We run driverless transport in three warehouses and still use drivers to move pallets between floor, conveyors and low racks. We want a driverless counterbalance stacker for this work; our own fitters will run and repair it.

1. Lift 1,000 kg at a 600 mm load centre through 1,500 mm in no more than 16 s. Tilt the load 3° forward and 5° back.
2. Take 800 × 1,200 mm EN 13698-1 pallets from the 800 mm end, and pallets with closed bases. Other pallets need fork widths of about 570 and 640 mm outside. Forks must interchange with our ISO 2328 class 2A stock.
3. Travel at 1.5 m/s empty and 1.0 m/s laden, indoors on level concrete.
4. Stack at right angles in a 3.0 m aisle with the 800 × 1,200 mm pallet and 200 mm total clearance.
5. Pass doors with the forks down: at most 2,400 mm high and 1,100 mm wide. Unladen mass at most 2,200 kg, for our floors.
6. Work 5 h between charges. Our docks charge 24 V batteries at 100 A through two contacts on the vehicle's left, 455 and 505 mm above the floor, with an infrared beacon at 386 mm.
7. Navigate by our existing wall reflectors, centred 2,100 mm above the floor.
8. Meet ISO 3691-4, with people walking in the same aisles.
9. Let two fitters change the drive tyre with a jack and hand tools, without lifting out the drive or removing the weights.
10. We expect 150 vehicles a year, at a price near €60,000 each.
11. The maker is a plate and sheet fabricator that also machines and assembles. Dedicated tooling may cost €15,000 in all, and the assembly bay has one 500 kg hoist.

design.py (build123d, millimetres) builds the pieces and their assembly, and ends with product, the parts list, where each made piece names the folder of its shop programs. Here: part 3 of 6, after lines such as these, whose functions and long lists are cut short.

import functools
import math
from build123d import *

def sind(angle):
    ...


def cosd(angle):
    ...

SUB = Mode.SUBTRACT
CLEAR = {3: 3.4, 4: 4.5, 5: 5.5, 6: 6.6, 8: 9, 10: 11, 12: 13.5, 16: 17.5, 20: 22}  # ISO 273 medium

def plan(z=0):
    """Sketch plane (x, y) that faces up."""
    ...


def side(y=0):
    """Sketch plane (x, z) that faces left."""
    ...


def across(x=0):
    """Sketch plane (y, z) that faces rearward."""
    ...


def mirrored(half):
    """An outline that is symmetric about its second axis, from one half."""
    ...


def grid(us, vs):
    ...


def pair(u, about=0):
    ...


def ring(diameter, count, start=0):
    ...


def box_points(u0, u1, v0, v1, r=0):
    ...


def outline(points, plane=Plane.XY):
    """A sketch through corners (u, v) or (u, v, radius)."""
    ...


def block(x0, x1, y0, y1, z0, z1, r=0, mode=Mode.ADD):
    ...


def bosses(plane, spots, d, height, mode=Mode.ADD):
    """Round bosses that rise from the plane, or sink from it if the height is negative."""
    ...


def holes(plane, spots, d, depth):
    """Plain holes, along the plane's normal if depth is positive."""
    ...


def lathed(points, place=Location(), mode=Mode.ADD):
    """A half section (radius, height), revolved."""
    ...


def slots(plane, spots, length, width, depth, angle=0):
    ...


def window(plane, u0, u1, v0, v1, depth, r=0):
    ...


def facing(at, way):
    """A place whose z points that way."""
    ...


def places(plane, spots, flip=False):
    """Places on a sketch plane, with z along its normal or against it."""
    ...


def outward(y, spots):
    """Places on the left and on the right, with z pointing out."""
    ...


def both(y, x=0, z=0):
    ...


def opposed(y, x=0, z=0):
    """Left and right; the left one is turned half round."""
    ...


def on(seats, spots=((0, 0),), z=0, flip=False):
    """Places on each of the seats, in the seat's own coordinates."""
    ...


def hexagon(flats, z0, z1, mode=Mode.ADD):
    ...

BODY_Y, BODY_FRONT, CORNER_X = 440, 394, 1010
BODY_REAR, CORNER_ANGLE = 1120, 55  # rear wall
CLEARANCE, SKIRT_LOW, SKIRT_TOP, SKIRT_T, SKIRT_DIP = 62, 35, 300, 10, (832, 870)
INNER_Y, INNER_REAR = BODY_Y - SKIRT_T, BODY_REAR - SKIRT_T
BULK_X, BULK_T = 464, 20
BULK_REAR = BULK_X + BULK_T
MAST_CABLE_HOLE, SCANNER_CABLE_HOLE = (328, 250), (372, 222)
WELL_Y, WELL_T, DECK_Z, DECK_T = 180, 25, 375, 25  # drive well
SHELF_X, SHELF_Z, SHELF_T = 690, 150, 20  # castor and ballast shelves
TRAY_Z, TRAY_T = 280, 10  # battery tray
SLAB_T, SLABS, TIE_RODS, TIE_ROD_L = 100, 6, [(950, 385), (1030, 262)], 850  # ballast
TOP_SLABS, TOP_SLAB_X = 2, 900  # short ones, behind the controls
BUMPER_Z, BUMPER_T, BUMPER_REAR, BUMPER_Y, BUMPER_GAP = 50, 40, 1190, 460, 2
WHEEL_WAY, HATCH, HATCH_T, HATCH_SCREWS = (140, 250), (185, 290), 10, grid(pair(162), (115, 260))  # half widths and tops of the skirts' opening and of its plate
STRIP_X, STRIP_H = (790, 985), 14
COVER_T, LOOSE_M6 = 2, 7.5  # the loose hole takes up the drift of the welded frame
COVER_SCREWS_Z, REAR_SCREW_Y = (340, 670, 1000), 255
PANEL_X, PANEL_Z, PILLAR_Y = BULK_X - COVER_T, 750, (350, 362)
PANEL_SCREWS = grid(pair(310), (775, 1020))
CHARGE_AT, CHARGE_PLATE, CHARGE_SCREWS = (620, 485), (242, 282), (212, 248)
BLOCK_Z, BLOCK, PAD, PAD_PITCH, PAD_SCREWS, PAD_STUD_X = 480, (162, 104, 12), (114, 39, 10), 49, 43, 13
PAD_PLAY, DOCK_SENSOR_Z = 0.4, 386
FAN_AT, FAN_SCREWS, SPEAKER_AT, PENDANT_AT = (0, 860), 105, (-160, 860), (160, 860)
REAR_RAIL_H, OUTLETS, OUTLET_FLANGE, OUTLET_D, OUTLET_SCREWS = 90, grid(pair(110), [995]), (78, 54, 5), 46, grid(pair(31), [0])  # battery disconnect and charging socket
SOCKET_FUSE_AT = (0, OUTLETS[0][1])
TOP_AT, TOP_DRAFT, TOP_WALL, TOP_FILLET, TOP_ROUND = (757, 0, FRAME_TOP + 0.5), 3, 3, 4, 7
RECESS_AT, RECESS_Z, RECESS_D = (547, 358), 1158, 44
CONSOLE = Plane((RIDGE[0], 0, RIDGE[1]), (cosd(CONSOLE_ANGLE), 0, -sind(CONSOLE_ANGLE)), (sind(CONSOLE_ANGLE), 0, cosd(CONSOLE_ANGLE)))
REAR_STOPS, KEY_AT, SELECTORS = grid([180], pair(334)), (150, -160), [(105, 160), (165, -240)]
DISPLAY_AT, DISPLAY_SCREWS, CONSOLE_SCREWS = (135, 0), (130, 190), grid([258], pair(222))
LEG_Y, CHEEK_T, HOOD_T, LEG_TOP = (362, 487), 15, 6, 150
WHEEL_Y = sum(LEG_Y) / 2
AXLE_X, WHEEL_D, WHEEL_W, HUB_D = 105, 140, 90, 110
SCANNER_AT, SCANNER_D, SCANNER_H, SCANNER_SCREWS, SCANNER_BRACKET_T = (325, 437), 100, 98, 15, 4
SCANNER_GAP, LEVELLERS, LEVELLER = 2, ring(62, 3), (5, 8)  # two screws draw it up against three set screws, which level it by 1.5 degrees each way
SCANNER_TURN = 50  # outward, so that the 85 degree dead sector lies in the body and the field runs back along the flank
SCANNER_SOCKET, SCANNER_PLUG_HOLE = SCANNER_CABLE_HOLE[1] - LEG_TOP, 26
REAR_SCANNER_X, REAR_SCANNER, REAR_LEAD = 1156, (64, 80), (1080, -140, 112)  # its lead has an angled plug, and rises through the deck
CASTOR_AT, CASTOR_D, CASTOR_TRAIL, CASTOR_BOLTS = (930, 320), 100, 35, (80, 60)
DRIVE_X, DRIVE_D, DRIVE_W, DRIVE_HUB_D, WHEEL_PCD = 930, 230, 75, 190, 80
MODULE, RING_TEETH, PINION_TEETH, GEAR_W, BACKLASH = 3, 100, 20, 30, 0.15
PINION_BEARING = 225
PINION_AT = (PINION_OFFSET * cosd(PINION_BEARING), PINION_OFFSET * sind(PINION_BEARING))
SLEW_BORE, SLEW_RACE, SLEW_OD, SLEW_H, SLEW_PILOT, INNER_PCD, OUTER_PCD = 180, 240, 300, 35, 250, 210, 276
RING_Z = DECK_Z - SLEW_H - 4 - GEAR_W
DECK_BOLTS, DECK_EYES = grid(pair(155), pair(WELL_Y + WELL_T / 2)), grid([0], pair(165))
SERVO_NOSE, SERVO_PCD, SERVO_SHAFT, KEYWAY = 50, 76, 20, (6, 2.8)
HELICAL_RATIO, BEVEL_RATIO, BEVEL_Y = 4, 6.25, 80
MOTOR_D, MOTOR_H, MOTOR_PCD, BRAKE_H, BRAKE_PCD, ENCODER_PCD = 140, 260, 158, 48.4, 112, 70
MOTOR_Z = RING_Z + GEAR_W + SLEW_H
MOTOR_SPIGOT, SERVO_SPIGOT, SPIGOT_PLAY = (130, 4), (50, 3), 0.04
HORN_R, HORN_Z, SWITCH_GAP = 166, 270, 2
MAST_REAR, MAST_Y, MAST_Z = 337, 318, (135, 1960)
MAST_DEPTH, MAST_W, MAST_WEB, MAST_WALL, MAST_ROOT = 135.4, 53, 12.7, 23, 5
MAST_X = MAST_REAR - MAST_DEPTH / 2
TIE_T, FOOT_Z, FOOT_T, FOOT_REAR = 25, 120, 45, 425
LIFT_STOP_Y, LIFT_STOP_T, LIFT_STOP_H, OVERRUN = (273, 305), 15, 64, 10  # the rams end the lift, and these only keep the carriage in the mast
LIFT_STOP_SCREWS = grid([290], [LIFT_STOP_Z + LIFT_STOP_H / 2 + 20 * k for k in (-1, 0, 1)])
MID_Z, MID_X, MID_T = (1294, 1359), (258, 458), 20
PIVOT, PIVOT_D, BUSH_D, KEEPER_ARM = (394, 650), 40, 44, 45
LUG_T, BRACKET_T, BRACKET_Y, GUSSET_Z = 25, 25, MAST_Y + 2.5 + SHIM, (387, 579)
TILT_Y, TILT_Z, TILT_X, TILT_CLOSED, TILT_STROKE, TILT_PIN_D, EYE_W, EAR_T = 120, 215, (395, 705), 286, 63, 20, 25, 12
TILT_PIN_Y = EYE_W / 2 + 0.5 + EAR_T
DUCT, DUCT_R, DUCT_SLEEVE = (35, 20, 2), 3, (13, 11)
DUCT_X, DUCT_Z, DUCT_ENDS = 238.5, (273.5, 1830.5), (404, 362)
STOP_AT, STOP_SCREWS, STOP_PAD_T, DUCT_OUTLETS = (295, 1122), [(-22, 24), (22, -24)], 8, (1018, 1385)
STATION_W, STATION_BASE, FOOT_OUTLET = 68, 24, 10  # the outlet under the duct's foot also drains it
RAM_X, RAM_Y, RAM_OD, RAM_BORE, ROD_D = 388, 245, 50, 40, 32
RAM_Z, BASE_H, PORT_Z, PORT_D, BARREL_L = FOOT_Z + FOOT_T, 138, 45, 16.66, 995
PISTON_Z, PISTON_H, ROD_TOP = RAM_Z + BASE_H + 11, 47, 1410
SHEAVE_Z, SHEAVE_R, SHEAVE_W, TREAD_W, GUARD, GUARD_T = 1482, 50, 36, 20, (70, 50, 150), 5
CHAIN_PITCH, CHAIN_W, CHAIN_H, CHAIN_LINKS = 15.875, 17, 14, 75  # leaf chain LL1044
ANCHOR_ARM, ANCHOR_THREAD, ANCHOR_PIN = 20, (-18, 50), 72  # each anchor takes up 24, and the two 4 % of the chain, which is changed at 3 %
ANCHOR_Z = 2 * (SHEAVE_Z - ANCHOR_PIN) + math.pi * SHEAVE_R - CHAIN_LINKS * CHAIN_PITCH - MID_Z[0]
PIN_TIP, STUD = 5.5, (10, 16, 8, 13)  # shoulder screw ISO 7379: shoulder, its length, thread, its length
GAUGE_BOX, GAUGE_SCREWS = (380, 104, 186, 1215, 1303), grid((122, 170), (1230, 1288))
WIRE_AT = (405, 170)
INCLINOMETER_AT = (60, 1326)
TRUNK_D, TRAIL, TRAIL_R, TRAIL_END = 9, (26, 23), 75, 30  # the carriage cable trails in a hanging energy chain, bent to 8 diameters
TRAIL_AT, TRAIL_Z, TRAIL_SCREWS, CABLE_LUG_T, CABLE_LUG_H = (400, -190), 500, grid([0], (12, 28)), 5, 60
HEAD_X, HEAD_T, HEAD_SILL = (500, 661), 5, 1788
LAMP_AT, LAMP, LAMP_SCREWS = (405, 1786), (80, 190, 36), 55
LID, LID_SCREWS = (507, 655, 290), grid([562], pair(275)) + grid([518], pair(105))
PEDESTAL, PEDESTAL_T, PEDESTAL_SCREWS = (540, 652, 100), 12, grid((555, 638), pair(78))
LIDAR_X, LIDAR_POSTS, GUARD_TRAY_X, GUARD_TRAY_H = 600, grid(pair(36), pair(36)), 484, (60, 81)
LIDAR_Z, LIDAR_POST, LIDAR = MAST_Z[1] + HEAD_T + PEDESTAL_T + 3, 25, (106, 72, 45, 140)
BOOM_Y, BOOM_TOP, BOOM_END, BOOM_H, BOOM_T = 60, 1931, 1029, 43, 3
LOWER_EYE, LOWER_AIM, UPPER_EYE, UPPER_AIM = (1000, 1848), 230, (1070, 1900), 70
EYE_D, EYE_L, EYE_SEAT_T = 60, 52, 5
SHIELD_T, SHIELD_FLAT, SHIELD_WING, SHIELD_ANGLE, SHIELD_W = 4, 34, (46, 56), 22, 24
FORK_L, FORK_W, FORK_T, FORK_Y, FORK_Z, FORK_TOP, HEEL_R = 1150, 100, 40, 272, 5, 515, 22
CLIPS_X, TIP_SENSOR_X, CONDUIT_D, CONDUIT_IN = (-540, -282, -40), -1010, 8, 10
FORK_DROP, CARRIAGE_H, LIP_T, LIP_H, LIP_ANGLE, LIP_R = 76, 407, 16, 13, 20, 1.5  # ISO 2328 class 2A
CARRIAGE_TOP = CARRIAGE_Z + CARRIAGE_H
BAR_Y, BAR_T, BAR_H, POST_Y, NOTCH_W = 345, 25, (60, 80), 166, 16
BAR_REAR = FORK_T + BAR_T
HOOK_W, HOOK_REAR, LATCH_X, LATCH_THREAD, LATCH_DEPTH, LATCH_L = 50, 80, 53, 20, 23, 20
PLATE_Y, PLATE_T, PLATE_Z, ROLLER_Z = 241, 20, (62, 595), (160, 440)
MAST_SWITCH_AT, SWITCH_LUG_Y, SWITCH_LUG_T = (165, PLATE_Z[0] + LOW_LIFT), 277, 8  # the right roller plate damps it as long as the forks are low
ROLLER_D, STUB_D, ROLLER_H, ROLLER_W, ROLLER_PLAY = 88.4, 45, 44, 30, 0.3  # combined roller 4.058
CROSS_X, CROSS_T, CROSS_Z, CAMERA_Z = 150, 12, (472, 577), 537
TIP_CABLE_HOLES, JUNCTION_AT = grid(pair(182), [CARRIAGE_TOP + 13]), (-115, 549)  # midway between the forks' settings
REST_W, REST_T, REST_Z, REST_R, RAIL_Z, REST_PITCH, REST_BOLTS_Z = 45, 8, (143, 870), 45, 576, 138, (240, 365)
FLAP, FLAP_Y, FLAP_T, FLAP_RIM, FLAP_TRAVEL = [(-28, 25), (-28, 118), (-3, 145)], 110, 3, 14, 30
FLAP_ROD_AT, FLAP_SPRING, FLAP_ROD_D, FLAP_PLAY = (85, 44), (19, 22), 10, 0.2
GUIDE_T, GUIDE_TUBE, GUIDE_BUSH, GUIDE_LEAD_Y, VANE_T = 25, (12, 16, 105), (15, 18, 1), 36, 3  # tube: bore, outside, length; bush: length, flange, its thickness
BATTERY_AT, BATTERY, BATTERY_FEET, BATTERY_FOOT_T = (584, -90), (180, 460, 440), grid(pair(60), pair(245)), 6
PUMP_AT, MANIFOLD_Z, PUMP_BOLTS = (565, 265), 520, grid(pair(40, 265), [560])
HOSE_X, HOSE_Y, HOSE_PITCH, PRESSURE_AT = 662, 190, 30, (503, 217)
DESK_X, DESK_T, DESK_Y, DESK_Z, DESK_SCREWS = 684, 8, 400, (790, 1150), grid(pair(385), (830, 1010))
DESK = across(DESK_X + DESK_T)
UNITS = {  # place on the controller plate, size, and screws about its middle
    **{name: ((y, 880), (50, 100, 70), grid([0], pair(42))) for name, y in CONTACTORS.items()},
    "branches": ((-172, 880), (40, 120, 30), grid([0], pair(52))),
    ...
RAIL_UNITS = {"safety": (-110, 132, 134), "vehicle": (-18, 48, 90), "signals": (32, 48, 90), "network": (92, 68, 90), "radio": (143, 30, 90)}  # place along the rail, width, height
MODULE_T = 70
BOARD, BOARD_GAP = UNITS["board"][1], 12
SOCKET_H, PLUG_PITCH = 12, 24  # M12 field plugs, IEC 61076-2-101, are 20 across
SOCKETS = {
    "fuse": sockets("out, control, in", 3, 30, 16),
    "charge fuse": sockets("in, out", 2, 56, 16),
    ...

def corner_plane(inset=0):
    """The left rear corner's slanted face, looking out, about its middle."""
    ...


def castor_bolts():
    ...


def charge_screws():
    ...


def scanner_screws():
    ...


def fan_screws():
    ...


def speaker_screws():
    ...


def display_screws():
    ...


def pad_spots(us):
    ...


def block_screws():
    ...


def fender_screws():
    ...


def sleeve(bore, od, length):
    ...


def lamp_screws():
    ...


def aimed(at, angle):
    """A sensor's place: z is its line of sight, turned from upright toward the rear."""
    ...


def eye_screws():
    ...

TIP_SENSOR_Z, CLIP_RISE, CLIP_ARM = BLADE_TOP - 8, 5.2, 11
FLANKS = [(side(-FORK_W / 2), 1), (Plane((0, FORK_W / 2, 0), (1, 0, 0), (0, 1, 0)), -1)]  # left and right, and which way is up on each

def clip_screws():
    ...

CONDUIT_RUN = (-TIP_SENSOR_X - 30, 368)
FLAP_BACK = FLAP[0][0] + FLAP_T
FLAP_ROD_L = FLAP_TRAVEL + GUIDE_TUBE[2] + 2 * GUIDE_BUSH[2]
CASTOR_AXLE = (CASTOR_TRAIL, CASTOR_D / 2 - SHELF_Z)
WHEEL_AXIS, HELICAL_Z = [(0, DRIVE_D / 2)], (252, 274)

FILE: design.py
def make_gearbox_case():
    """About the steering axis, from the floor up."""
    with BuildPart() as case:
        bosses(side(125), WHEEL_AXIS, 170, 83)
        bosses(side(42), WHEEL_AXIS, 100, 17.8)
        block(-45, 45, 48, 118, DRIVE_D / 2, 240, 15)
        lathed([(0, 240), (108, 240), (116, 248), (116, RING_Z), (SLEW_BORE / 2 - 0.1, RING_Z), (SLEW_BORE / 2 - 0.1, MOTOR_Z), (0, MOTOR_Z)])
        bosses(plan(240), [(0, BEVEL_Y)], 146, 50)
        block(-HORN_R, -110, -10, 10, *pair(15, HORN_Z))  # meets the stops and damps the centre switch
        holes(side(119), WHEEL_AXIS, 45.1, 100)
        holes(side(100), WHEEL_AXIS, 146, 50)
        holes(plan(160), [(0, BEVEL_Y)], 26.1, 123.2)
        holes(plan(HELICAL_Z[0] - 0.2), [(0, BEVEL_Y)], 132, 22.4)
        holes(plan(HELICAL_Z[0] - 0.2), [(0, 0)], 32.2, 22.4)
        holes(plan(HELICAL_Z[1]), [(0, 0)], 26, MOTOR_Z)
        holes(plan(MOTOR_Z), [(0, 0)], MOTOR_SPIGOT[0], -MOTOR_SPIGOT[1] - 0.5)
        holes(plan(RING_Z), ring(INNER_PCD, 8, 22.5), 10, -20)
        holes(plan(MOTOR_Z), ring(MOTOR_PCD, 4, 45), 8, -22)
    return case.part


def make_gearbox_output():
    """About the wheel's middle; z points left."""
    with BuildPart() as output:
        lathed([(0, 8), (24.9, 8), (24.9, -8), (52, -8), (52, -24), (22.5, -24), (22.5, -52), (70, -52), (70, -66), (22.5, -66), (22.5, -118), (0, -118)])
        holes(plan(-8), ring(WHEEL_PCD, 5), 12, -16)
    return output.part


def make_gearbox_layshaft():
    low, high = HELICAL_Z
    with BuildPart() as shaft:
        lathed([(0, 163), (10, 163), (13, 185), (13, low), (63.9, low), (63.9, high), (13, high), (13, 283), (0, 283)])
    return shaft.part


def make_gearbox_pinion():
    with BuildPart() as pinion:
        bosses(plan(HELICAL_Z[0]), [(0, 0)], 32, HELICAL_Z[1] - HELICAL_Z[0])
        hexagon(17, *HELICAL_Z, SUB)  # spline
    return pinion.part


def spigot(d, length, bore):
    """Centres a motor on its gearbox."""
    r = (d - SPIGOT_PLAY) / 2
    lathed([(bore / 2, -length), (r - 0.5, -length), (r, 0.5 - length), (r, 0), (bore / 2, 0)])


PHASE_STUDS = [(-84, v) for v in (-22, 0, 22)]


def make_motor_stator():
    r = MOTOR_D / 2
    with BuildPart() as stator:
        outside = [(89.5, 0), (89.5, 12), (r, 12), (r, 40), (r - 2, 40), (r - 2, MOTOR_H - 35), (r, MOTOR_H - 35), (r, MOTOR_H)]
        lathed([(12.55, 0), *outside, (12.55, MOTOR_H), (12.55, MOTOR_H - 40), (45.5, MOTOR_H - 40), (45.5, 40), (12.55, 40)])
        spigot(*MOTOR_SPIGOT, 40)
        block(-96, -60, -36, 36, MOTOR_H - 70, MOTOR_H - 30, 4)
        bosses(plan(MOTOR_H - 30), PHASE_STUDS, 12, 14)
        holes(plan(), ring(MOTOR_PCD, 4, 45), CLEAR[8], 12)
        holes(plan(MOTOR_H), ring(BRAKE_PCD, 3), 6, -15)
    return stator.part


def make_motor_rotor():
    with BuildPart() as rotor:
        lathed([(0, HELICAL_Z[1] - MOTOR_Z), (12.5, HELICAL_Z[1] - MOTOR_Z), (12.5, 40.2), (45, 40.2), (45, MOTOR_H - 40.2), (12.5, MOTOR_H - 40.2), (12.5, MOTOR_H), (6, MOTOR_H), (6, MOTOR_H + BRAKE_H + 20), (0, MOTOR_H + BRAKE_H + 20)])
        hexagon(17.03, *[z - MOTOR_Z for z in HELICAL_Z])
        hexagon(17.03, MOTOR_H, MOTOR_H + 20)
    return rotor.part


def make_brake_body():
    with BuildPart() as brake:
        lathed([(18, 9.4), (64, 9.4), (64, 16.2), (63, 16.2), (63, 17), (64, 17), (64, BRAKE_H), (18, BRAKE_H)])
        bosses(plan(), ring(BRAKE_PCD, 3), 10, 9.4)
        holes(plan(), ring(BRAKE_PCD, 3), 6.4, BRAKE_H)
        holes(plan(BRAKE_H), ring(ENCODER_PCD, 2, 90), 3, -8)
    return brake.part


def make_brake_lever():
    """The hand release: a stirrup on two pins, with its handle toward the rear cover."""
    z = 22
    with BuildPart() as lever:
        bosses(plan(z - 4), [(0, 0)], 138, 8)
        holes(plan(z - 4), [(0, 0)], 132, 8)
        window(plan(z - 4), -70, -8, -70, 70, 8)
        bosses(side(68), [(0, z)], 6, 136)
        holes(plan(), [(0, 0)], 128, BRAKE_H)
        bosses(across(67), [(0, z)], 6, 35)
        bosses(across(100), [(0, z)], 14, 20)
    return lever.part


def make_brake_disc():
    with BuildPart() as disc:
        lathed([(0, 0.2), (48, 0.2), (48, 9.2), (17, 9.2), (17, 20), (0, 20)])
        hexagon(17, 0, 20, SUB)
    return disc.part


ENCODER_SOCKETS = grid(pair(12), [0])


def make_motor_encoder():
    with BuildPart() as encoder:
        lathed([(6.1, 0), (29, 0), (29, 30, 3), (0, 30), (0, 22), (6.1, 22)])
        block(-8, 8, -41, 41, 0, 2, 4)
        holes(plan(), [(0, 0)], 12.2, 22)
        bosses(plan(30), ENCODER_SOCKETS, 12, 10)
        holes(plan(), ring(ENCODER_PCD, 2, 90), CLEAR[3], 2)
    return encoder.part


SERVO_Z, SERVO_H, SERVO_SCREWS, PINION_Z = 95, 135, ring(70, 4, 45), RING_Z - DECK_Z - DECK_T


def make_reducer_case():
    nose = SERVO_NOSE / 2 - 0.05
    with BuildPart() as case:
        lathed([(13.05, -60), (nose, -60), (nose, 0), (46, 0), (46, 10), (30, 10), (30, SERVO_Z), (10.05, SERVO_Z), (10.05, 80), (24, 80), (24, 15.8), (13.05, 15.8)])
        block(-30, 30, -30, 30, SERVO_Z - 12, SERVO_Z, 4)
        holes(plan(SERVO_Z), [(0, 0)], 20.1, -12)
        holes(plan(SERVO_Z), [(0, 0)], SERVO_SPIGOT[0], -SERVO_SPIGOT[1] - 0.5)
        holes(plan(), ring(SERVO_PCD, 4), CLEAR[6], 10)
        holes(plan(SERVO_Z), SERVO_SCREWS, 4, -10)
    return case.part


def make_reducer_output():
    r, shoulder = SERVO_SHAFT / 2, PINION_Z + GEAR_W
    with BuildPart() as shaft:
        lathed([(0, PINION_Z + 0.5), (r, PINION_Z + 0.5), (r, shoulder), (13, shoulder), (13, 16), (23, 16), (23, 48), (0, 48)])
        slots(across(r - 3.5), [(0, PINION_Z + GEAR_W / 2)], 25, 6, 6, 90)
        holes(plan(PINION_Z), [(0, 0)], 6, 18)
    return shaft.part


def make_reducer_sun():
    with BuildPart() as sun:
        lathed([(0, 48.2), (14, 48.2), (14, 79.8), (10, 79.8), (10, SERVO_Z - 2), (0, SERVO_Z - 2)])
        hexagon(12, SERVO_Z - 25, SERVO_Z, SUB)
    return sun.part


SERVO_SOCKETS = ring(30, 3, 180)


def make_servo_stator():
    with BuildPart() as stator:
        block(-30, 30, -30, 30, 0, 8, 4)
        extrude(outline(mirrored([(12, -30), (30, -12), (30, 12), (12, 30)]), plan(8)), SERVO_H - 8)
        lathed([(0, 0), (7.05, 0), (7.05, 14), (17.5, 14), (17.5, 90), (7.05, 90), (7.05, 104), (0, 104)], mode=SUB)
        spigot(*SERVO_SPIGOT, 24)
        bosses(plan(SERVO_H), SERVO_SOCKETS, 16, 14)
        holes(plan(), SERVO_SCREWS, CLEAR[4], 8)
    return stator.part


def make_servo_rotor():
    with BuildPart() as rotor:
        lathed([(0, -2), (7, -2), (7, 14.2), (17, 14.2), (17, 89.8), (7, 89.8), (7, 103), (0, 103)])
        hexagon(12.03, -25, -2)
    return rotor.part


# ------------------------------------------------------------------ bought units: hydraulics and lift gear
TILT_PORTS, TILT_PORT_Z, TILT_OUT = (46, 133), 35, TILT_X[1] - TILT_X[0] - TILT_CLOSED


def cylinder_eye(x, way):
    bosses(side(EYE_W / 2), [(x, 0)], 40, EYE_W)
    block(*sorted((x, x + 24 * way)), *pair(EYE_W / 2), -16, 16)
    holes(side(EYE_W / 2), [(x, 0)], 20.2, EYE_W)


def make_tilt_barrel():
    """Its pin lies along y at the origin; the rod points to +x."""
    front = TILT_CLOSED - 36
    with BuildPart() as barrel:
        lathed([(0, 24), (23, 24), (25, 26), (25, front - 2), (23, front), (0, front)], Rot(0, 90, 0))
        bosses(plan(), grid(TILT_PORTS, [0]), 21, TILT_PORT_Z)
        holes(across(42), [(0, 0)], 40, 32 + TILT_STROKE)
        holes(across(42), [(0, 0)], 25.1, front)
        cylinder_eye(0, 1)
    return barrel.part


def make_tilt_rod():
    with BuildPart() as rod:
        lathed([(0, 42), (19.95, 42), (19.95, 74), (12.5, 74), (12.5, TILT_CLOSED - 22), (0, TILT_CLOSED - 22)], Rot(0, 90, 0))
        cylinder_eye(TILT_CLOSED, -1)
    return rod.part


VALVE_OUT, VALVE_NIPPLE = 24, 30


def make_burst_valve():
    """Screws into a port on z = 0; the hose leaves along x."""
    with BuildPart() as valve:
        bosses(plan(2), [(0, 0)], PORT_D, -13)
        hexagon(22, 2, VALVE_OUT + 11)
        bosses(across(), [(0, VALVE_OUT)], 16, VALVE_NIPPLE)
        holes(plan(-11), [(0, 0)], 8, VALVE_OUT + 15)
    return valve.part


MANIFOLD_H, PUMP_MOTOR_H, PUMP_MOTOR_SCREWS = 80, 195, ring(140, 2, 135)
HOSE_PORTS = [(HOSE_X, HOSE_Y + k * HOSE_PITCH) for k in range(6)]
VALVE_COILS = grid([HOSE_X - 8], (PUMP_AT[1] - 42, PUMP_AT[1], PUMP_AT[1] + 42))
HOLD_COIL = (645, MANIFOLD_Z + 55)
PUMP_STUD_X, PUMP_STUD_Y, PUMP_STUD_Z = 70, 22, 180


def make_pump_manifold():
    with BuildPart() as manifold:
        block(BULK_REAR, HOSE_X + 14, *pair(65, PUMP_AT[1]), MANIFOLD_Z, MANIFOLD_Z + MANIFOLD_H, 2)
        block(*pair(14, HOSE_X), HOSE_Y - 14, HOSE_PORTS[-1][1] + 14, MANIFOLD_Z, MANIFOLD_Z + 30, 2)
        bosses(plan(MANIFOLD_Z), HOSE_PORTS, 16, -20)
        bosses(plan(MANIFOLD_Z + MANIFOLD_H), VALVE_COILS, 36, 60)
        bosses(side(PUMP_AT[1] + 65), [HOLD_COIL], 36, -60)  # seat valve in series with the lowering valve
        bosses(plan(MANIFOLD_Z), [PUMP_AT], 118, -12)
        bosses(plan(MANIFOLD_Z), [PUMP_AT], 70, -85)  # gear pump
        bosses(plan(MANIFOLD_Z - 85), [PUMP_AT], 40, -100)  # suction filter
        holes(across(BULK_REAR), PUMP_BOLTS, 10, 24)
        holes(plan(MANIFOLD_Z + MANIFOLD_H), [PRESSURE_AT], 12, -14)  # gauge port of the lift line
        holes(plan(MANIFOLD_Z + MANIFOLD_H), [(PUMP_AT[0] + u, PUMP_AT[1] + v) for u, v in PUMP_MOTOR_SCREWS], 8, -20)
    return manifold.part


PRESSURE_H = 66


def make_pressure_sensor():
    with BuildPart() as sensor:
        lathed([(0, -12), (6, -12), (6, 0), (10, 0), (10, PRESSURE_H - SOCKET_H), (6, PRESSURE_H - SOCKET_H), (6, PRESSURE_H), (0, PRESSURE_H)])
        hexagon(22, 0, 12)
    return sensor.part


def make_pump_tank():
    with BuildPart() as tank:
        block(-73, 75, -93, 85, -210, -14, 15)
        bosses(plan(-14), [(0, 0)], 124, 14)
        bosses(plan(-50), [(45, 80)], 26, 150)  # filler, with a breather cap
        block(-70, 72, -90, 82, -207, -17, 12, SUB)
        holes(plan(), [(0, 0)], 118, -17)
    return tank.part


def make_pump_motor():
    with BuildPart() as motor:
        lathed([(0, 0), (60, 0), (60, 18), (57, 18), (57, PUMP_MOTOR_H - 30), (59, PUMP_MOTOR_H - 30), (59, PUMP_MOTOR_H, 5), (0, PUMP_MOTOR_H)])
        bosses(plan(), PUMP_MOTOR_SCREWS, 28, 10)
        holes(plan(), PUMP_MOTOR_SCREWS, CLEAR[8], 10)
        bosses(across(), grid(pair(PUMP_STUD_Y), [PUMP_STUD_Z]), 14, PUMP_STUD_X)
    return motor.part


TAIL_LINKS = 6
TAIL_END = ANCHOR_PIN + TAIL_LINKS * CHAIN_PITCH


def make_chain_anchor():
    """The lug's underside lies on z = 0."""
    tip, neck = ANCHOR_THREAD[0], ANCHOR_THREAD[1] + 2
    with BuildPart() as anchor:
        bosses(plan(tip), [(0, 0)], 12, neck - tip)
        extrude(outline([(-9, neck), (9, neck), (9, ANCHOR_PIN + 8, 7), (-9, ANCHOR_PIN + 8, 7)], side()), CHAIN_W / 2 + 3, both=True)
        block(-9, 9, *pair(CHAIN_W / 2), ANCHOR_PIN - 8, ANCHOR_PIN + 8, mode=SUB)
    return anchor.part


def make_chain_tail():
    """The links of a leaf chain that never reach the sheave."""
    with BuildPart() as chain:
        for k in range(TAIL_LINKS):
            z, w = ANCHOR_PIN + k * CHAIN_PITCH, CHAIN_W / 2 - 2 * (k % 2)
            bosses(side(w), [(0, z), (0, z + CHAIN_PITCH)], CHAIN_H - 0.4, 2 * w)
            block(-5, 5, -w, w, z, z + CHAIN_PITCH)
    return chain.part


TRAIL_WALL = 4


def make_energy_chain_end():
    """The last link and its tongue, which ends in the comb that the cable is tied to."""
    w, h, t = TRAIL[0] / 2, TRAIL[1] / 2, TRAIL_WALL
    with BuildPart() as end:
        block(-h, h, -w, w, -TRAIL_END, 0)
        block(t - h, h - t, t - w, w - t, -TRAIL_END, 0, 2, SUB)
        block(h - t, h, -w, w, 0, CABLE_LUG_H)
        block(h - t - 3, h - t, -4, 4, CABLE_LUG_H - 18, CABLE_LUG_H)
        holes(across(h - t), TRAIL_SCREWS, CLEAR[4], t)
        for y in pair(6):
            window(across(h - t), *pair(1.5, y), CABLE_LUG_H - 18, CABLE_LUG_H, t)
    return end.part


ROLLER_FACE = ROLLER_H - 3.5


def make_roller_stub():
    """Its shoulder lies on z = 0; its nose is the side roller, shimmed out to suit the welded mast."""
    back, nose = ROLLER_FACE - ROLLER_W - 0.1, MAST_Y - MAST_WEB - PLATE_Y - PLATE_T - ROLLER_PLAY
    with BuildPart() as stub:
        lathed([(0, -PLATE_T), (STUB_D / 2, -PLATE_T), (STUB_D / 2, 0), (29.5, 0), (29.5, back), (22, back), (22, ROLLER_FACE - 3), (26, ROLLER_FACE - 3), (26, ROLLER_FACE), (12, ROLLER_FACE), (10, nose), (0, nose)])
        holes(plan(-PLATE_T), [(0, 0)], 10, 12)  # grease hole
    return stub.part


def make_roller_ring():
    r, back = ROLLER_D / 2, ROLLER_FACE - ROLLER_W
    with BuildPart() as roller:
        lathed([(22.05, back), (r, back, 2), (r, ROLLER_FACE, 2), (26.5, ROLLER_FACE), (26.5, ROLLER_FACE - 3.1), (22.05, ROLLER_FACE - 3.1)])
    return roller.part


def make_latch_body():
    with BuildPart() as body:
        hexagon(24, 0, 5)
        bosses(plan(), [(0, 0)], LATCH_THREAD, -LATCH_L)
        holes(plan(5), [(0, 0)], NOTCH_W - 0.1, -LATCH_L - 5)
    return body.part


def make_latch_pin():
    r, tip = NOTCH_W / 2 - 0.1, CARRIAGE_TOP - LIP_H + 1 - FORK_TOP
    with BuildPart() as pin:
        lathed([(0, tip), (r - 1, tip), (r, tip + 1), (r, 5), (9, 5), (6, 8), (6, 10), (14, 13), (14, 17, 2), (0, 18)])
    return pin.part

# ------------------------------------------------------------------ bought units: sensors, lamps and controls
def make_scanner_body():
    """Hangs from z = 0."""
    r = SCANNER_D / 2
    with BuildPart() as body:
        lathed([(0, 0), (r, 0, 6), (r, -50), (0, -50)])
        window(across(-r), -21, 21, -45, -31, 5, 6)  # display
        bosses(across(r - 2), [(0, SCANNER_SOCKET - SCANNER_H - SCANNER_GAP)], 12, SOCKET_H + 2)
        holes(plan(), scanner_screws(), 5, -13)
    return body.part


def make_scanner_window():
    with BuildPart() as glass:
        lathed([(0, -50), (42, -50), (38, 10 - SCANNER_H), (0, 10 - SCANNER_H)])
    return glass.part


def make_scanner_cap():
    with BuildPart() as cap:
        lathed([(0, 10 - SCANNER_H), (SCANNER_D / 2, 10 - SCANNER_H, 2), (SCANNER_D / 2, -SCANNER_H, 3), (0, -SCANNER_H)])
        block(30, SCANNER_D / 2 - 6, -22, 22, 10 - SCANNER_H, -50)
        add(make_scanner_window(), mode=SUB)
    return cap.part


def make_rear_scanner_body():
    with BuildPart() as body:
        block(*pair(REAR_SCANNER[0] / 2), *pair(REAR_SCANNER[0] / 2), 0, 45, 8)
        bosses(across(-REAR_SCANNER[0] / 2), [(0, REAR_LEAD[2] - BUMPER_Z - BUMPER_T)], 12, -SOCKET_H)
        holes(plan(), scanner_screws(), 5, 13)
    return body.part


def make_rear_scanner_window():
    with BuildPart() as glass:
        lathed([(0, 45), (25, 45), (29, REAR_SCANNER[1], 4), (0, REAR_SCANNER[1])])
    return glass.part


def make_lidar_body():
    w, high = LIDAR[0] / 2, LIDAR[1]
    with BuildPart() as body:
        loft([outline(box_points(-a, a, -a, a, 12), plan(z)) for a, z in ((w, 0), (w, high - 16), (w - 12, high))], ruled=True)
        window(across(-w), -24, 24, 22, 46, 2, 4)  # display
        bosses(plan(), [(0, 0)], 16, -12)
        holes(plan(), LIDAR_POSTS, 5, 10)
    return body.part


def make_lidar_window():
    with BuildPart() as glass:
        bosses(plan(LIDAR[1]), [(0, 0)], 68, LIDAR[2])
    return glass.part


def make_lidar_cap():
    z, top = LIDAR[1] + LIDAR[2], LIDAR[3]
    with BuildPart() as cap:
        lathed([(0, z), (40, z), (40, z + 8), (26, top, 10), (0, top)])
    return cap.part


def make_eye_body():
    r = EYE_D / 2
    with BuildPart() as body:
        lathed([(0, 0), (r - 5, 0), (r, 5), (r, 30), (r - 1.5, 31), (r - 1.5, 36), (r, 37), (r, EYE_L, 6), (0, EYE_L)])
        holes(plan(), eye_screws(), 4, 9)
    return body.part


def make_eye_shield():
    with BuildPart() as shield:
        lathed([(12, EYE_L), (62, EYE_L), (62, EYE_L + 1.5), (12, EYE_L + 1.5)])
    return shield.part


LENS_W, LENS_H, LENS_PITCH, LENS_V = 56, 23, 31, 2
LAMP_NOSE = (12, 14)  # seals and grips the moulded-in lead, and reaches into the duct's mouth


def lamp_section(plane):
    w, t = LAMP[0] / 2, LAMP[2]
    return outline([(-w, 0), (w, 0), (w - 4, t, 22), (4 - w, t, 22)], plane)


def make_lamp_lens():
    with BuildPart() as lens:
        extrude(lamp_section(side()), LENS_H / 2, both=True)
        block(*pair(LENS_W / 2), -LENS_H, LENS_H, 20, LAMP[2] + 1, mode=Mode.INTERSECT)
    return lens.part


def make_lamp_body():
    """Its back lies on z = 0."""
    with BuildPart() as body:
        extrude(lamp_section(side()), LAMP[1] / 2, both=True)
        bosses(across(4 - LAMP[0] / 2), [(DUCT_Z[1] - LAMP_AT[1], DUCT[1] / 2)], LAMP_NOSE[0], -LAMP_NOSE[1] - 4)
        for k in (-1, 0, 1):
            window(plan(20), *pair(LENS_W / 2), *pair(LENS_H / 2, LENS_V + k * LENS_PITCH), LAMP[2])
        holes(plan(), [(x - LAMP_AT[0], z - LAMP_AT[1]) for x, z in lamp_screws()], 4, 9)
    return body.part


def make_station_base():
    w = STATION_W / 2
    with BuildPart() as base:
        block(-w, w, -w, w, 0, STATION_BASE, 6)
        holes(plan(), STOP_SCREWS, CLEAR[4], STATION_BASE)
        holes(side(-w), [(0, STATION_BASE / 2)], 16, -10)  # the gland's entry, underneath
    return base.part


def make_station_lid():
    w, top = STATION_W / 2, 53
    with BuildPart() as lid:
        block(-w, w, -w, w, STATION_BASE, top, 6)
        chamfer(lid.edges().group_by(Axis.Z)[-1], 2)
        bosses(plan(top), [(0, 0)], 32, 10)
        holes(plan(STATION_BASE), STOP_SCREWS, 8, top - STATION_BASE)
    return lid.part


def make_stop_head(d, z):
    with BuildPart() as head:
        lathed([(0, z), (9, z), (9, z + 8), (d / 2, z + 10), (d / 2, z + 24, 5), (0, z + 26)])
    return head.part


CONTROL_DEPTH = 42


def make_control_body():
    """A 22 mm one-piece control, IEC 60947-5-1; its collar seats on z = 0."""
    with BuildPart() as body:
        lathed([(0, 9), (14.75, 9, 1.5), (14.75, 0), (11, 0), (11, -14), (10, -14), (10, -CONTROL_DEPTH), (0, -CONTROL_DEPTH)])
    return body.part


def make_control_grip(high):
    with BuildPart() as grip:
        bosses(plan(9), [(0, 0)], 20, 3)
        extrude(outline(box_points(-12, 12, 11, high, 4), side()), 2.5, both=True)
    return grip.part


DISPLAY = (170, 240, 9)


def make_display_case():
    with BuildPart() as case:
        block(*pair(DISPLAY[0] / 2), *pair(DISPLAY[1] / 2), 0, DISPLAY[2], 6)
        window(plan(DISPLAY[2]), *pair(DISPLAY[0] / 2 - 10.5), *pair(DISPLAY[1] / 2 - 10.5), -1)
        bosses(plan(), [(0, 0)], 20, -16)
        holes(plan(), grid(pair(DISPLAY_SCREWS[0] / 2), pair(DISPLAY_SCREWS[1] / 2)), 4, 7.5)
    return case.part


def make_pane(w, h, z, t=1):
    with BuildPart() as pane:
        block(*pair(w / 2), *pair(h / 2), z - t, z)
    return pane.part


def make_dock_sensor():
    with BuildPart() as sensor:
        block(-22, 22, -24, 24, 0, 10, 2)
        window(plan(10), -14, 14, -14, 14, -1)
        bosses(plan(), [(0, 0)], 18, -25)
    return sensor.part


SWITCH_L = 60


def make_proximity_switch():
    """Its face lies on z = 0."""
    with BuildPart() as switch:
        lathed([(0, 0), (5.5, 0), (6, -0.5), (6, -SWITCH_L), (0, -SWITCH_L)])
    return switch.part


def make_tip_sensor():
    with BuildPart() as sensor:
        extrude(outline([(-26, 0), (18, 0), (18, 10), (-18, 10)], side()), 7, both=True)
        holes(plan(), grid(pair(12), [0]), 3.2, 10)
    return sensor.part


def make_wire_sensor():
    x, y0, y1, z0, z1 = GAUGE_BOX
    with BuildPart() as sensor:
        block(x + 3, x + 63, y0 + 8, y1 - 6, z0 + 4, z1 - 6, 3)
        bosses(plan(z1 - 6), [WIRE_AT], 12, 14)
        holes(across(x + 3), GAUGE_SCREWS, 4, 10)
    return sensor.part


def make_wire_eye():
    with BuildPart() as eye:
        lathed([(0, -14), (3, -14), (4, -6), (4, 0), (2, 0), (2, 10), (0, 10)])
    return eye.part


def make_housing(size, screws, sockets=(), d=5, foot=4):
    """A unit in a box with a flange at each end, and its sockets (u, v, diameter) on top."""
    w, h, t = size
    lengthwise = w - 2 * max(u for u, _ in screws) < 20 and h - 2 * max(v for _, v in screws) >= 20
    u, v = (max(u for u, _ in screws) - d - 1, h / 2) if lengthwise else (w / 2, max(v for _, v in screws) - d - 1)
    with BuildPart() as unit:
        block(*pair(w / 2), *pair(h / 2), 0, foot, 3)
        block(-u, u, -v, v, foot, t, 3)
        for *spot, size in sockets:
            bosses(plan(t), [spot], size, SOCKET_H)
        holes(plan(), screws, CLEAR[d], foot)
    return unit.part


def make_camera():
    with BuildPart() as camera:
        block(-45, 45, -14, 14, 0, 25, 12)
        holes(plan(25), grid((-28, 0, 28), [0]), 14, -1.5)
        bosses(plan(), [(0, 0)], 14, -CROSS_T - 6)
        holes(plan(), grid(pair(30), [0]), 5, 11)
    return camera.part


def make_fan_frame():
    with BuildPart() as frame:
        block(-60, 60, -60, 60, 0, 38, 5)
        holes(plan(), [(0, 0)], 115.6, 38)
        block(-59, 59, -3, 3, 0, 4.5)
        block(-3, 3, -59, 59, 0, 4.5)
        bosses(plan(), [(0, 0)], 54, 4.5)
        holes(plan(), grid(pair(FAN_SCREWS / 2), pair(FAN_SCREWS / 2)), 4.3, 38)
    return frame.part


def make_fan_rotor():
    with BuildPart() as rotor:
        bosses(plan(4.5), [(0, 0)], 54, 31)
        for k in range(5):
            extrude(Rot(0, 0, 72 * k) * outline([(-14, 8), (-12, 8), (14, 33), (12, 33)], across(20)), 35)
    return rotor.part


def make_fan_guard():  # keeps cables out of the rotor
    with BuildPart() as guard:
        for d in range(30, 120, 14):
            add(sleeve(d - 3.2, d, 1.6))
        for turn in (45, 135):
            extrude(Rot(0, 0, turn) * outline(box_points(-72, 72, -0.8, 0.8)), 1.6)
        bosses(plan(), grid(pair(FAN_SCREWS / 2), pair(FAN_SCREWS / 2)), 8, 1.6)
        holes(plan(), grid(pair(FAN_SCREWS / 2), pair(FAN_SCREWS / 2)), CLEAR[4], 1.6)
    return guard.part


def make_speaker():
    with BuildPart() as speaker:
        block(-49, 49, -10, 10, 0, 3, 6)
        lathed([(0, 8), (28, 0), (33, 0), (33, 20), (20, 36), (0, 36)])
        holes(plan(), grid(pair(42), [0]), CLEAR[4], 3)
    return speaker.part


def make_light_strip():
    with BuildPart() as strip:
        block(*STRIP_X, *pair(SKIRT_T / 2), SKIRT_TOP - STRIP_H, SKIRT_TOP)
    return strip.part


# ------------------------------------------------------------------ bought units: power and controls
BATTERY_POSTS = {"plus": (0, -170, 20), "charge minus": (-45, -120, 20), "control minus": (0, -50, 14), "minus": (0, 90, 20), "data": (0, 150, 14)}


def make_battery():
    x, y, h = BATTERY[0] / 2, BATTERY[1] / 2, BATTERY[2]
    with BuildPart() as battery:
        block(-x + 2, x - 2, -y + 2, y - 2, 0, h - 25, 6)
        block(-x, x, -y, y, h - 25, h, 8)
        block(-x + 10, x - 10, -y - 27, y + 27, 0, BATTERY_FOOT_T, 5)
        for v in pair(y - 20):
            block(-20, 20, *pair(3, v), h, h + 32)  # lifting eyes
            holes(side(v + 3), [(0, h + 14)], 22, 6)
        for *spot, d in BATTERY_POSTS.values():
            bosses(plan(h), [spot], d, SOCKET_H)
        holes(plan(), BATTERY_FEET, CLEAR[8], BATTERY_FOOT_T)
    return battery.part


OUTLET_STUDS, OUTLET_DEPTH = [*grid(pair(12), [0]), (0, -15)], 58  # two poles, and the socket's lid switch
OUTLET_STEM = [(6, OUTLET_FLANGE[2]), (6, -5), (8, -5), (8, -8), (0, -8)]  # keeps the knob or the lid captive


def make_outlet_body(lid_switch=False):
    """The battery disconnect or the charging socket; its flange seats on z = 0."""
    w, h, t = OUTLET_FLANGE
    with BuildPart() as body:
        block(*pair(w / 2), *pair(h / 2), 0, t, 8)
        bosses(plan(), [(0, 0)], OUTLET_D - 1, SOCKET_H - OUTLET_DEPTH)
        bosses(plan(), OUTLET_STUDS[:2], 16, -OUTLET_DEPTH)
        if lid_switch:
            bosses(plan(), OUTLET_STUDS[2:], 8, -OUTLET_DEPTH)
        holes(plan(), OUTLET_SCREWS, CLEAR[5], t)
        lathed([(0, t), *OUTLET_STEM], mode=SUB)
    return body.part


def make_outlet_cap(grip):
    z = OUTLET_FLANGE[2]
    with BuildPart() as cap:
        lathed([(0, z + 10), (23, z + 10, 3), (23, z), *OUTLET_STEM])
        block(-4, 4, -21, 21, z + 10, z + 10 + grip, 3)
    return cap.part


def make_unit(name):
    _, size, screws = UNITS[name]
    return make_housing(size, screws, SOCKETS[name].values())


def make_mounting_rail():
    """Top-hat rail 35 x 7.5, EN 60715."""
    (length, _, t), screws = UNITS["rail"][1:]
    half = [(13.5, 0), (13.5, t - 1), (17.5, t - 1), (17.5, t), (12.5, t), (12.5, 1)]
    with BuildPart() as rail:
        extrude(outline(mirrored(half), across()), length / 2, both=True)
        holes(plan(), screws, CLEAR[5], 1)
    return rail.part


def make_module(name):
    """Its foot clips over the rail."""
    w, h, t = RAIL_UNITS[name][1] / 2, RAIL_UNITS[name][2] / 2, UNITS["rail"][1][2]
    with BuildPart() as module:
        block(-w, w, -h, h, t - 3, MODULE_T, 2)
        extrude(outline(mirrored([(17, 0), (17, t - 1), (17.5, t - 1), (17.5, t)]), across()), w, both=True, mode=SUB)
        for *spot, size in SOCKETS[name].values():
            bosses(plan(MODULE_T), [spot], size, SOCKET_H)
    return module.part


# ------------------------------------------------------------------ places
STEERING = Pos(DRIVE_X, 0, 0)
DRIVE_WHEEL = STEERING * side().location * Pos(*WHEEL_AXIS[0])
MOTOR = STEERING * Pos(0, 0, MOTOR_Z)
BRAKE = MOTOR * Pos(0, 0, MOTOR_H)
ENCODER = BRAKE * Pos(0, 0, BRAKE_H)
DECK_TOP = STEERING * Pos(0, 0, DECK_Z + DECK_T)
REDUCER = DECK_TOP * Pos(*PINION_AT)
PINION = REDUCER * Rot(0, 0, PINION_BEARING - 180)
KEY_PLACE = PINION * across(SERVO_SHAFT / 2 - 3.5).location * Pos(0, PINION_Z + GEAR_W / 2) * Rot(0, 0, 90)
SERVO = REDUCER * Pos(0, 0, SERVO_Z)
WHEEL_AT = [(AXLE_X, WHEEL_D / 2)]
WHEELS = outward(WHEEL_Y, WHEEL_AT)
CASTORS = both(CASTOR_AT[1], CASTOR_AT[0], SHELF_Z)
CASTOR_WHEELS = [castor * side().location * Pos(*CASTOR_AXLE) for castor in CASTORS]
SCANNER_FEET = [Pos(SCANNER_AT[0], s * SCANNER_AT[1], LEG_TOP) * Rot(0, 0, -s * SCANNER_TURN) for s in (-1, 1)]
SCANNERS = on(SCANNER_FEET, z=SCANNER_H + SCANNER_GAP)
REAR_SCANNER_AT = Pos(REAR_SCANNER_X, 0, BUMPER_Z + BUMPER_T)
TILT_BARRELS = [place * Rot(0, 180, 0) for place in both(TILT_Y, TILT_X[1], TILT_Z)]
TILT_PINS = [place * Rot(180, 0, 0) for x in TILT_X[::-1] for place in outward(TILT_Y - TILT_PIN_Y, [(x, TILT_Z)])]
EARS_Y = [y for s in (-1, 1) for y in pair(TILT_PIN_Y - EAR_T / 2, s * TILT_Y)]
ROD_SPOTS = [(x, s * y) for s in (-1, 1) for x, y in TIE_RODS]
SLAB_Z = [SHELF_Z + SHELF_T + (k + 0.5) * SLAB_T for k in range(SLABS + TOP_SLABS)]
BALLAST_TOP = SLAB_Z[-1] + SLAB_T / 2
BATTERY_PLACE = Pos(*BATTERY_AT, TRAY_Z + TRAY_T)
CHARGER = side(-BODY_Y) * Pos(*CHARGE_AT)
CHARGE_BLOCK = CHARGER * Pos(0, BLOCK_Z - CHARGE_AT[1])
DOCK_SENSOR = CHARGER * Pos(0, DOCK_SENSOR_Z - CHARGE_AT[1])
REAR_INSIDE = BODY_REAR - COVER_T
FAN, SPEAKER = places(across(REAR_INSIDE), [FAN_AT, SPEAKER_AT], flip=True)
DISCONNECT, CHARGING_SOCKET = places(across(REAR_INSIDE), OUTLETS)
SOCKET_FUSE = places(across(INNER_REAR), [SOCKET_FUSE_AT], flip=True)[0]
PENDANT_SOCKET = across(BODY_REAR) * Pos(*PENDANT_AT)
PRESSURE_PLACE = Pos(*PRESSURE_AT, MANIFOLD_Z + MANIFOLD_H)
CENTRE_SWITCH = across(DRIVE_X - HORN_R - SWITCH_GAP) * Pos(0, HORN_Z)
CONTROLS = places(CONSOLE, [*REAR_STOPS, KEY_AT, *SELECTORS])
TOP_FIXINGS = both(RECESS_AT[1], RECESS_AT[0], RECESS_Z) + places(CONSOLE, CONSOLE_SCREWS)
DISPLAY_PLACE = CONSOLE * Pos(*DISPLAY_AT)
UNIT = {name: DESK * Pos(*spot) for name, (spot, _, _) in UNITS.items()}
UNIT.update({name: UNIT["rail"] * Pos(y - UNITS["rail"][0][0], 0) for name, (y, _, _) in RAIL_UNITS.items()})
UNIT["backup"] *= Rot(0, 0, 180)
KEEPERS = outward(BRACKET_Y + BRACKET_T, [PIVOT])
RAMS = opposed(RAM_Y, RAM_X)
PORTS = [Plane((RAM_X, s * (RAM_Y - RAM_OD / 2), RAM_Z + PORT_Z), (1, 0, 0), (0, -s, 0)).location for s in (-1, 1)]
SHEAVES = outward(RAM_Y, [(RAM_X, SHEAVE_Z)])
MAST_ANCHORS, CARRIAGE_ANCHORS = both(RAM_Y, RAM_X + SHEAVE_R, MID_Z[0]), both(RAM_Y, RAM_X - SHEAVE_R, ANCHOR_Z)
PIN_TIPS = on(SHEAVES, z=-GUARD[1] / 2 - PIN_TIP, flip=True)
CABLE_LUGS = [Pos(*TRAIL_AT, MID_Z[0]), Pos(TRAIL_AT[0] - 2 * TRAIL_R, TRAIL_AT[1], TRAIL_Z) * Rot(0, 0, 180)]
MAST_SWITCH = side(PLATE_Y + PLATE_T + SWITCH_GAP) * Pos(*MAST_SWITCH_AT)
DUCT_Y = MAST_Y + DUCT[1] / 2
STATIONS = [place * Rot(0, 0, turn) for place, turn in zip(outward(MAST_Y + STOP_PAD_T, [STOP_AT]), (0, 180))]
STATION_GLANDS = [station * side(-STATION_W / 2).location * Pos(0, STATION_BASE / 2) for station in STATIONS]
LAMP_PLACE = side(-MAST_Y) * Pos(*LAMP_AT)
INCLINOMETER_PLACE = across(MID_X[1] + MID_T) * Pos(*INCLINOMETER_AT)
LIDAR_PLACE = Pos(LIDAR_X, 0, LIDAR_Z + LIDAR_POST)
CRADLE = aimed(LOWER_EYE, LOWER_AIM) * Pos(0, 0, -2)
EYES = [CRADLE * Pos(0, 0, EYE_SEAT_T - 20) * Rot(0, 0, 90), aimed(UPPER_EYE, UPPER_AIM)]
ROLLERS = outward(PLATE_Y + PLATE_T, grid([MAST_X], ROLLER_Z))
FORKS = both(FORK_Y)
INNER_FLANKS = [(fork * flank.location, up) for fork, (flank, up) in zip(FORKS, FLANKS[::-1])]
CLIPS = [flank * Pos(x, up * v) * Rot(0, 0, 90 - 90 * up) for flank, up in INNER_FLANKS for x, v in clip_screws()]
CONDUITS = [Pos(CONDUIT_IN, *tuple((clip * Pos(0, CLIP_ARM, CLIP_RISE)).position)[1:]) for clip in CLIPS[:: len(CLIPS_X)]]
TIP_SENSORS = [flank * Pos(TIP_SENSOR_X, up * TIP_SENSOR_Z) for flank, up in INNER_FLANKS]
FLAP_RODS = places(across(FLAP_BACK), grid(pair(FLAP_ROD_AT[0]), FLAP_ROD_AT[1:]))
GUIDE_TUBES = on(FLAP_RODS, z=FLAP_TRAVEL + GUIDE_BUSH[2])
VANE = across(FLAP_BACK + FLAP_ROD_L) * Pos(0, FLAP_ROD_AT[1])
FLAP_SWITCH = VANE * Pos(0, 0, -SWITCH_GAP)
GUIDE_SLEEVE = across(BAR_REAR + GUIDE_T) * Pos(GUIDE_LEAD_Y, FLAP_ROD_AT[1] + 4)
CAMERA = places(across(CROSS_X), [(0, CAMERA_Z)], flip=True)[0]
JUNCTION_PLACE = across(CROSS_X + CROSS_T) * Pos(*JUNCTION_AT)
CORNER_SCREWS = places(corner_plane(), grid([0], COVER_SCREWS_Z))
CORNER_SCREWS += [facing((x, -y, z), (sind(CORNER_ANGLE), cosd(CORNER_ANGLE), 0)) for x, y, z in (place.position for place in CORNER_SCREWS)]
BOXED_UNITS = [name for name in UNITS if name not in ("board", "rail")]
SCANNER_SLEEVES = places(across(BULK_X), grid(pair(SCANNER_CABLE_HOLE[0]), SCANNER_CABLE_HOLE[1:]), flip=True)
SCANNER_SLEEVES += [plan(DECK_Z + DECK_T) * Pos(*REAR_LEAD[:2])]
DUCT_SLEEVES = places(across(DUCT_X + DUCT[0] / 2), grid(pair(DUCT_Y), DUCT_OUTLETS)) + places(plan(DUCT_Z[0] - DUCT[0] / 2), [(DUCT_X + FOOT_OUTLET, DUCT_Y)], flip=True)
DUCT_MOUTHS = [Plane((x, y, z), (0, 0, 1), (1, 0, 0)).location for y in pair(DUCT_Y) for x, z in zip(DUCT_ENDS, DUCT_Z)]
FERRULES = [conduit * end for conduit in CONDUITS for end in (facing((-CONDUIT_RUN[0], 0, 0), (-1, 0, 0)), Pos(0, 0, CONDUIT_RUN[1]))]

# Screws and studs of the running gear, mast and carriage are set with medium threadlocker; those of pistons, ram heads and pinion with the high-strength grade.
SCREWS = {  # standard, thread, length, places
    "Castor bolt": ("ISO4017", 8, 20, on(CASTORS, castor_bolts(), -6, flip=True)),
    "Wheel bolt": ("ISO4017", 12, 30, on([DRIVE_WHEEL], ring(WHEEL_PCD, 5), 8)),
    "Gearbox screw": ("ISO4762", 10, 80, on([MOTOR], ring(INNER_PCD, 8, 22.5))),
    "Motor screw": ("ISO4762", 8, 30, on([MOTOR], ring(MOTOR_PCD, 4, 45), 12)),
    "Brake screw": ("ISO4762", 6, 60, on([ENCODER], ring(BRAKE_PCD, 3))),
    "Encoder screw": ("ISO4762", 3, 8, on([ENCODER], ring(ENCODER_PCD, 2, 90), 2)),
    "Slewing screw": ("ISO4762", 8, 45, on([DECK_TOP], ring(OUTER_PCD, 8, 22.5))),
    "Reducer screw": ("ISO4762", 6, 25, on([REDUCER], ring(SERVO_PCD, 4), 10)),
    "Servo screw": ("ISO4762", 4, 16, on([SERVO], SERVO_SCREWS, 8)),
    "Pinion screw": ("ISO4762", 6, 16, on([REDUCER], z=PINION_Z - 2, flip=True)),
    "Deck screw": ("ISO4762", 10, 45, on([DECK_TOP], DECK_BOLTS)),
    "Pump motor screw": ("ISO4762", 8, 25, on([Pos(*PUMP_AT, MANIFOLD_Z + MANIFOLD_H)], PUMP_MOTOR_SCREWS, 10)),
    "Pump bolt": ("ISO4017", 10, 40, places(across(BULK_X), PUMP_BOLTS, flip=True)),
    "Battery screw": ("ISO4762", 8, 16, on([BATTERY_PLACE], BATTERY_FEET, BATTERY_FOOT_T)),
    "Unit screw": ("ISO4762", 5, 12, [place for name in BOXED_UNITS for place in on([UNIT[name]], UNITS[name][2], 4)]),
    "Rail screw": ("ISO7380", 5, 8, on([UNIT["rail"]], UNITS["rail"][2], 1)),
    "Board screw": ("ISO4762", 3, 6, on([UNIT["board"]], UNITS["board"][2], BOARD_GAP + BOARD[2])),
    "Plate screw": ("ISO4762", 6, 16, places(DESK, DESK_SCREWS)),
    "Scanner screw": ("ISO7380", 5, 16, on(SCANNERS, scanner_screws(), SCANNER_GAP + SCANNER_BRACKET_T)),
    "Hatch screw": ("ISO4017", 10, 20, places(across(BODY_REAR + HATCH_T), HATCH_SCREWS)),
    "Socket fuse screw": ("ISO4762", 5, 10, on([SOCKET_FUSE], UNITS["charge fuse"][2], 4)),
    "Energy chain screw": ("ISO7380", 4, 10, [lug * place for lug in CABLE_LUGS for place in places(across(TRAIL[1] / 2 - TRAIL_WALL), TRAIL_SCREWS, flip=True)]),
    "Rear scanner screw": ("ISO4762", 5, 50, on([REAR_SCANNER_AT], scanner_screws(), -BUMPER_T, flip=True)),
    "Pad screw": ("ISO4762", 4, 12, on([CHARGE_BLOCK], pad_spots(pair(PAD_SCREWS)), flip=True)),
    "Pad terminal bolt": ("ISO4017", 8, 12, on([CHARGE_BLOCK], pad_spots([PAD_STUD_X]), flip=True)),
    "Block screw": ("ISO4762", 5, 12, on([CHARGE_BLOCK], block_screws(), -COVER_T, flip=True)),
    "Charging plate screw": ("ISO7380", 6, 10, places(side(-BODY_Y), charge_screws())),
    "Front panel screw": ("ISO7380", 6, 16, places(across(PANEL_X), PANEL_SCREWS, flip=True)),
    "Side cover screw": ("ISO7380", 6, 10, CORNER_SCREWS),
    "Rear cover screw": ("ISO7380", 6, 10, places(across(BODY_REAR), grid(pair(REAR_SCREW_Y), COVER_SCREWS_Z))),
    "Outlet screw": ("ISO7380", 5, 12, on([DISCONNECT, CHARGING_SOCKET], OUTLET_SCREWS, OUTLET_FLANGE[2])),
    "Fan screw": ("ISO4762", 4, 50, places(across(BODY_REAR), fan_screws())),
    "Speaker screw": ("ISO7380", 4, 10, places(across(BODY_REAR), speaker_screws())),
    "Display screw": ("ISO7380", 4, 10, places(CONSOLE.offset(-TOP_WALL), display_screws(), flip=True)),
    "Top cover screw": ("ISO7380", 6, 16, on(TOP_FIXINGS, z=1.6)),
    "Keeper screw": ("ISO4762", 8, 20, on(KEEPERS, [(-KEEPER_ARM, 0)], 6)),
    "Piston bolt": ("ISO4017", 12, 70, on(RAMS, z=PISTON_Z - 3, flip=True)),
    "Ram foot screw": ("ISO4762", 12, 60, on(RAMS, z=FOOT_Z, flip=True)),
    "Lift stop screw": ("ISO4762", 8, 25, places(across(MAST_REAR + LIFT_STOP_T), [(s * y, z) for s in (-1, 1) for y, z in LIFT_STOP_SCREWS])),
    "Fender screw": ("ISO7380", 6, 16, places(side(-MAST_Y - TIE_T - 3), fender_screws())),
    "Station screw": ("ISO4762", 4, 30, on(STATIONS, STOP_SCREWS, STATION_BASE)),
    "Lamp screw": ("ISO4762", 4, 12, places(side(HEAD_T - MAST_Y), lamp_screws(), flip=True)),
    "Gauge screw": ("ISO7380", 4, 10, places(across(GAUGE_BOX[0]), GAUGE_SCREWS, flip=True)),
    "Inclinometer screw": ("ISO4762", 5, 12, on([INCLINOMETER_PLACE], grid(pair(24), [0]), 4)),
    "Lid screw": ("ISO10642", 5, 10, places(plan(MAST_Z[1] + HEAD_T), LID_SCREWS)),
    "Lidar screw": ("ISO4762", 5, 35, on([LIDAR_PLACE], LIDAR_POSTS, -LIDAR_POST - 3, flip=True)),
    "Pedestal screw": ("ISO4762", 5, 20, places(plan(LIDAR_Z), PEDESTAL_SCREWS)),
    "Lower eye screw": ("ISO7380", 4, 12, on(EYES[:1], eye_screws(), -EYE_SEAT_T, flip=True)),
    "Upper eye screw": ("ISO7380", 4, 16, on(EYES[1:], eye_screws(), -SHIELD_T - EYE_SEAT_T, flip=True)),
    "Cradle screw": ("ISO7380", 5, 8, outward(BOOM_Y, [LOWER_EYE])),
    "Backrest screw": ("ISO7380", 10, 25, outward(BAR_Y + REST_T, grid([FORK_T + BAR_T / 2], REST_BOLTS_Z))),
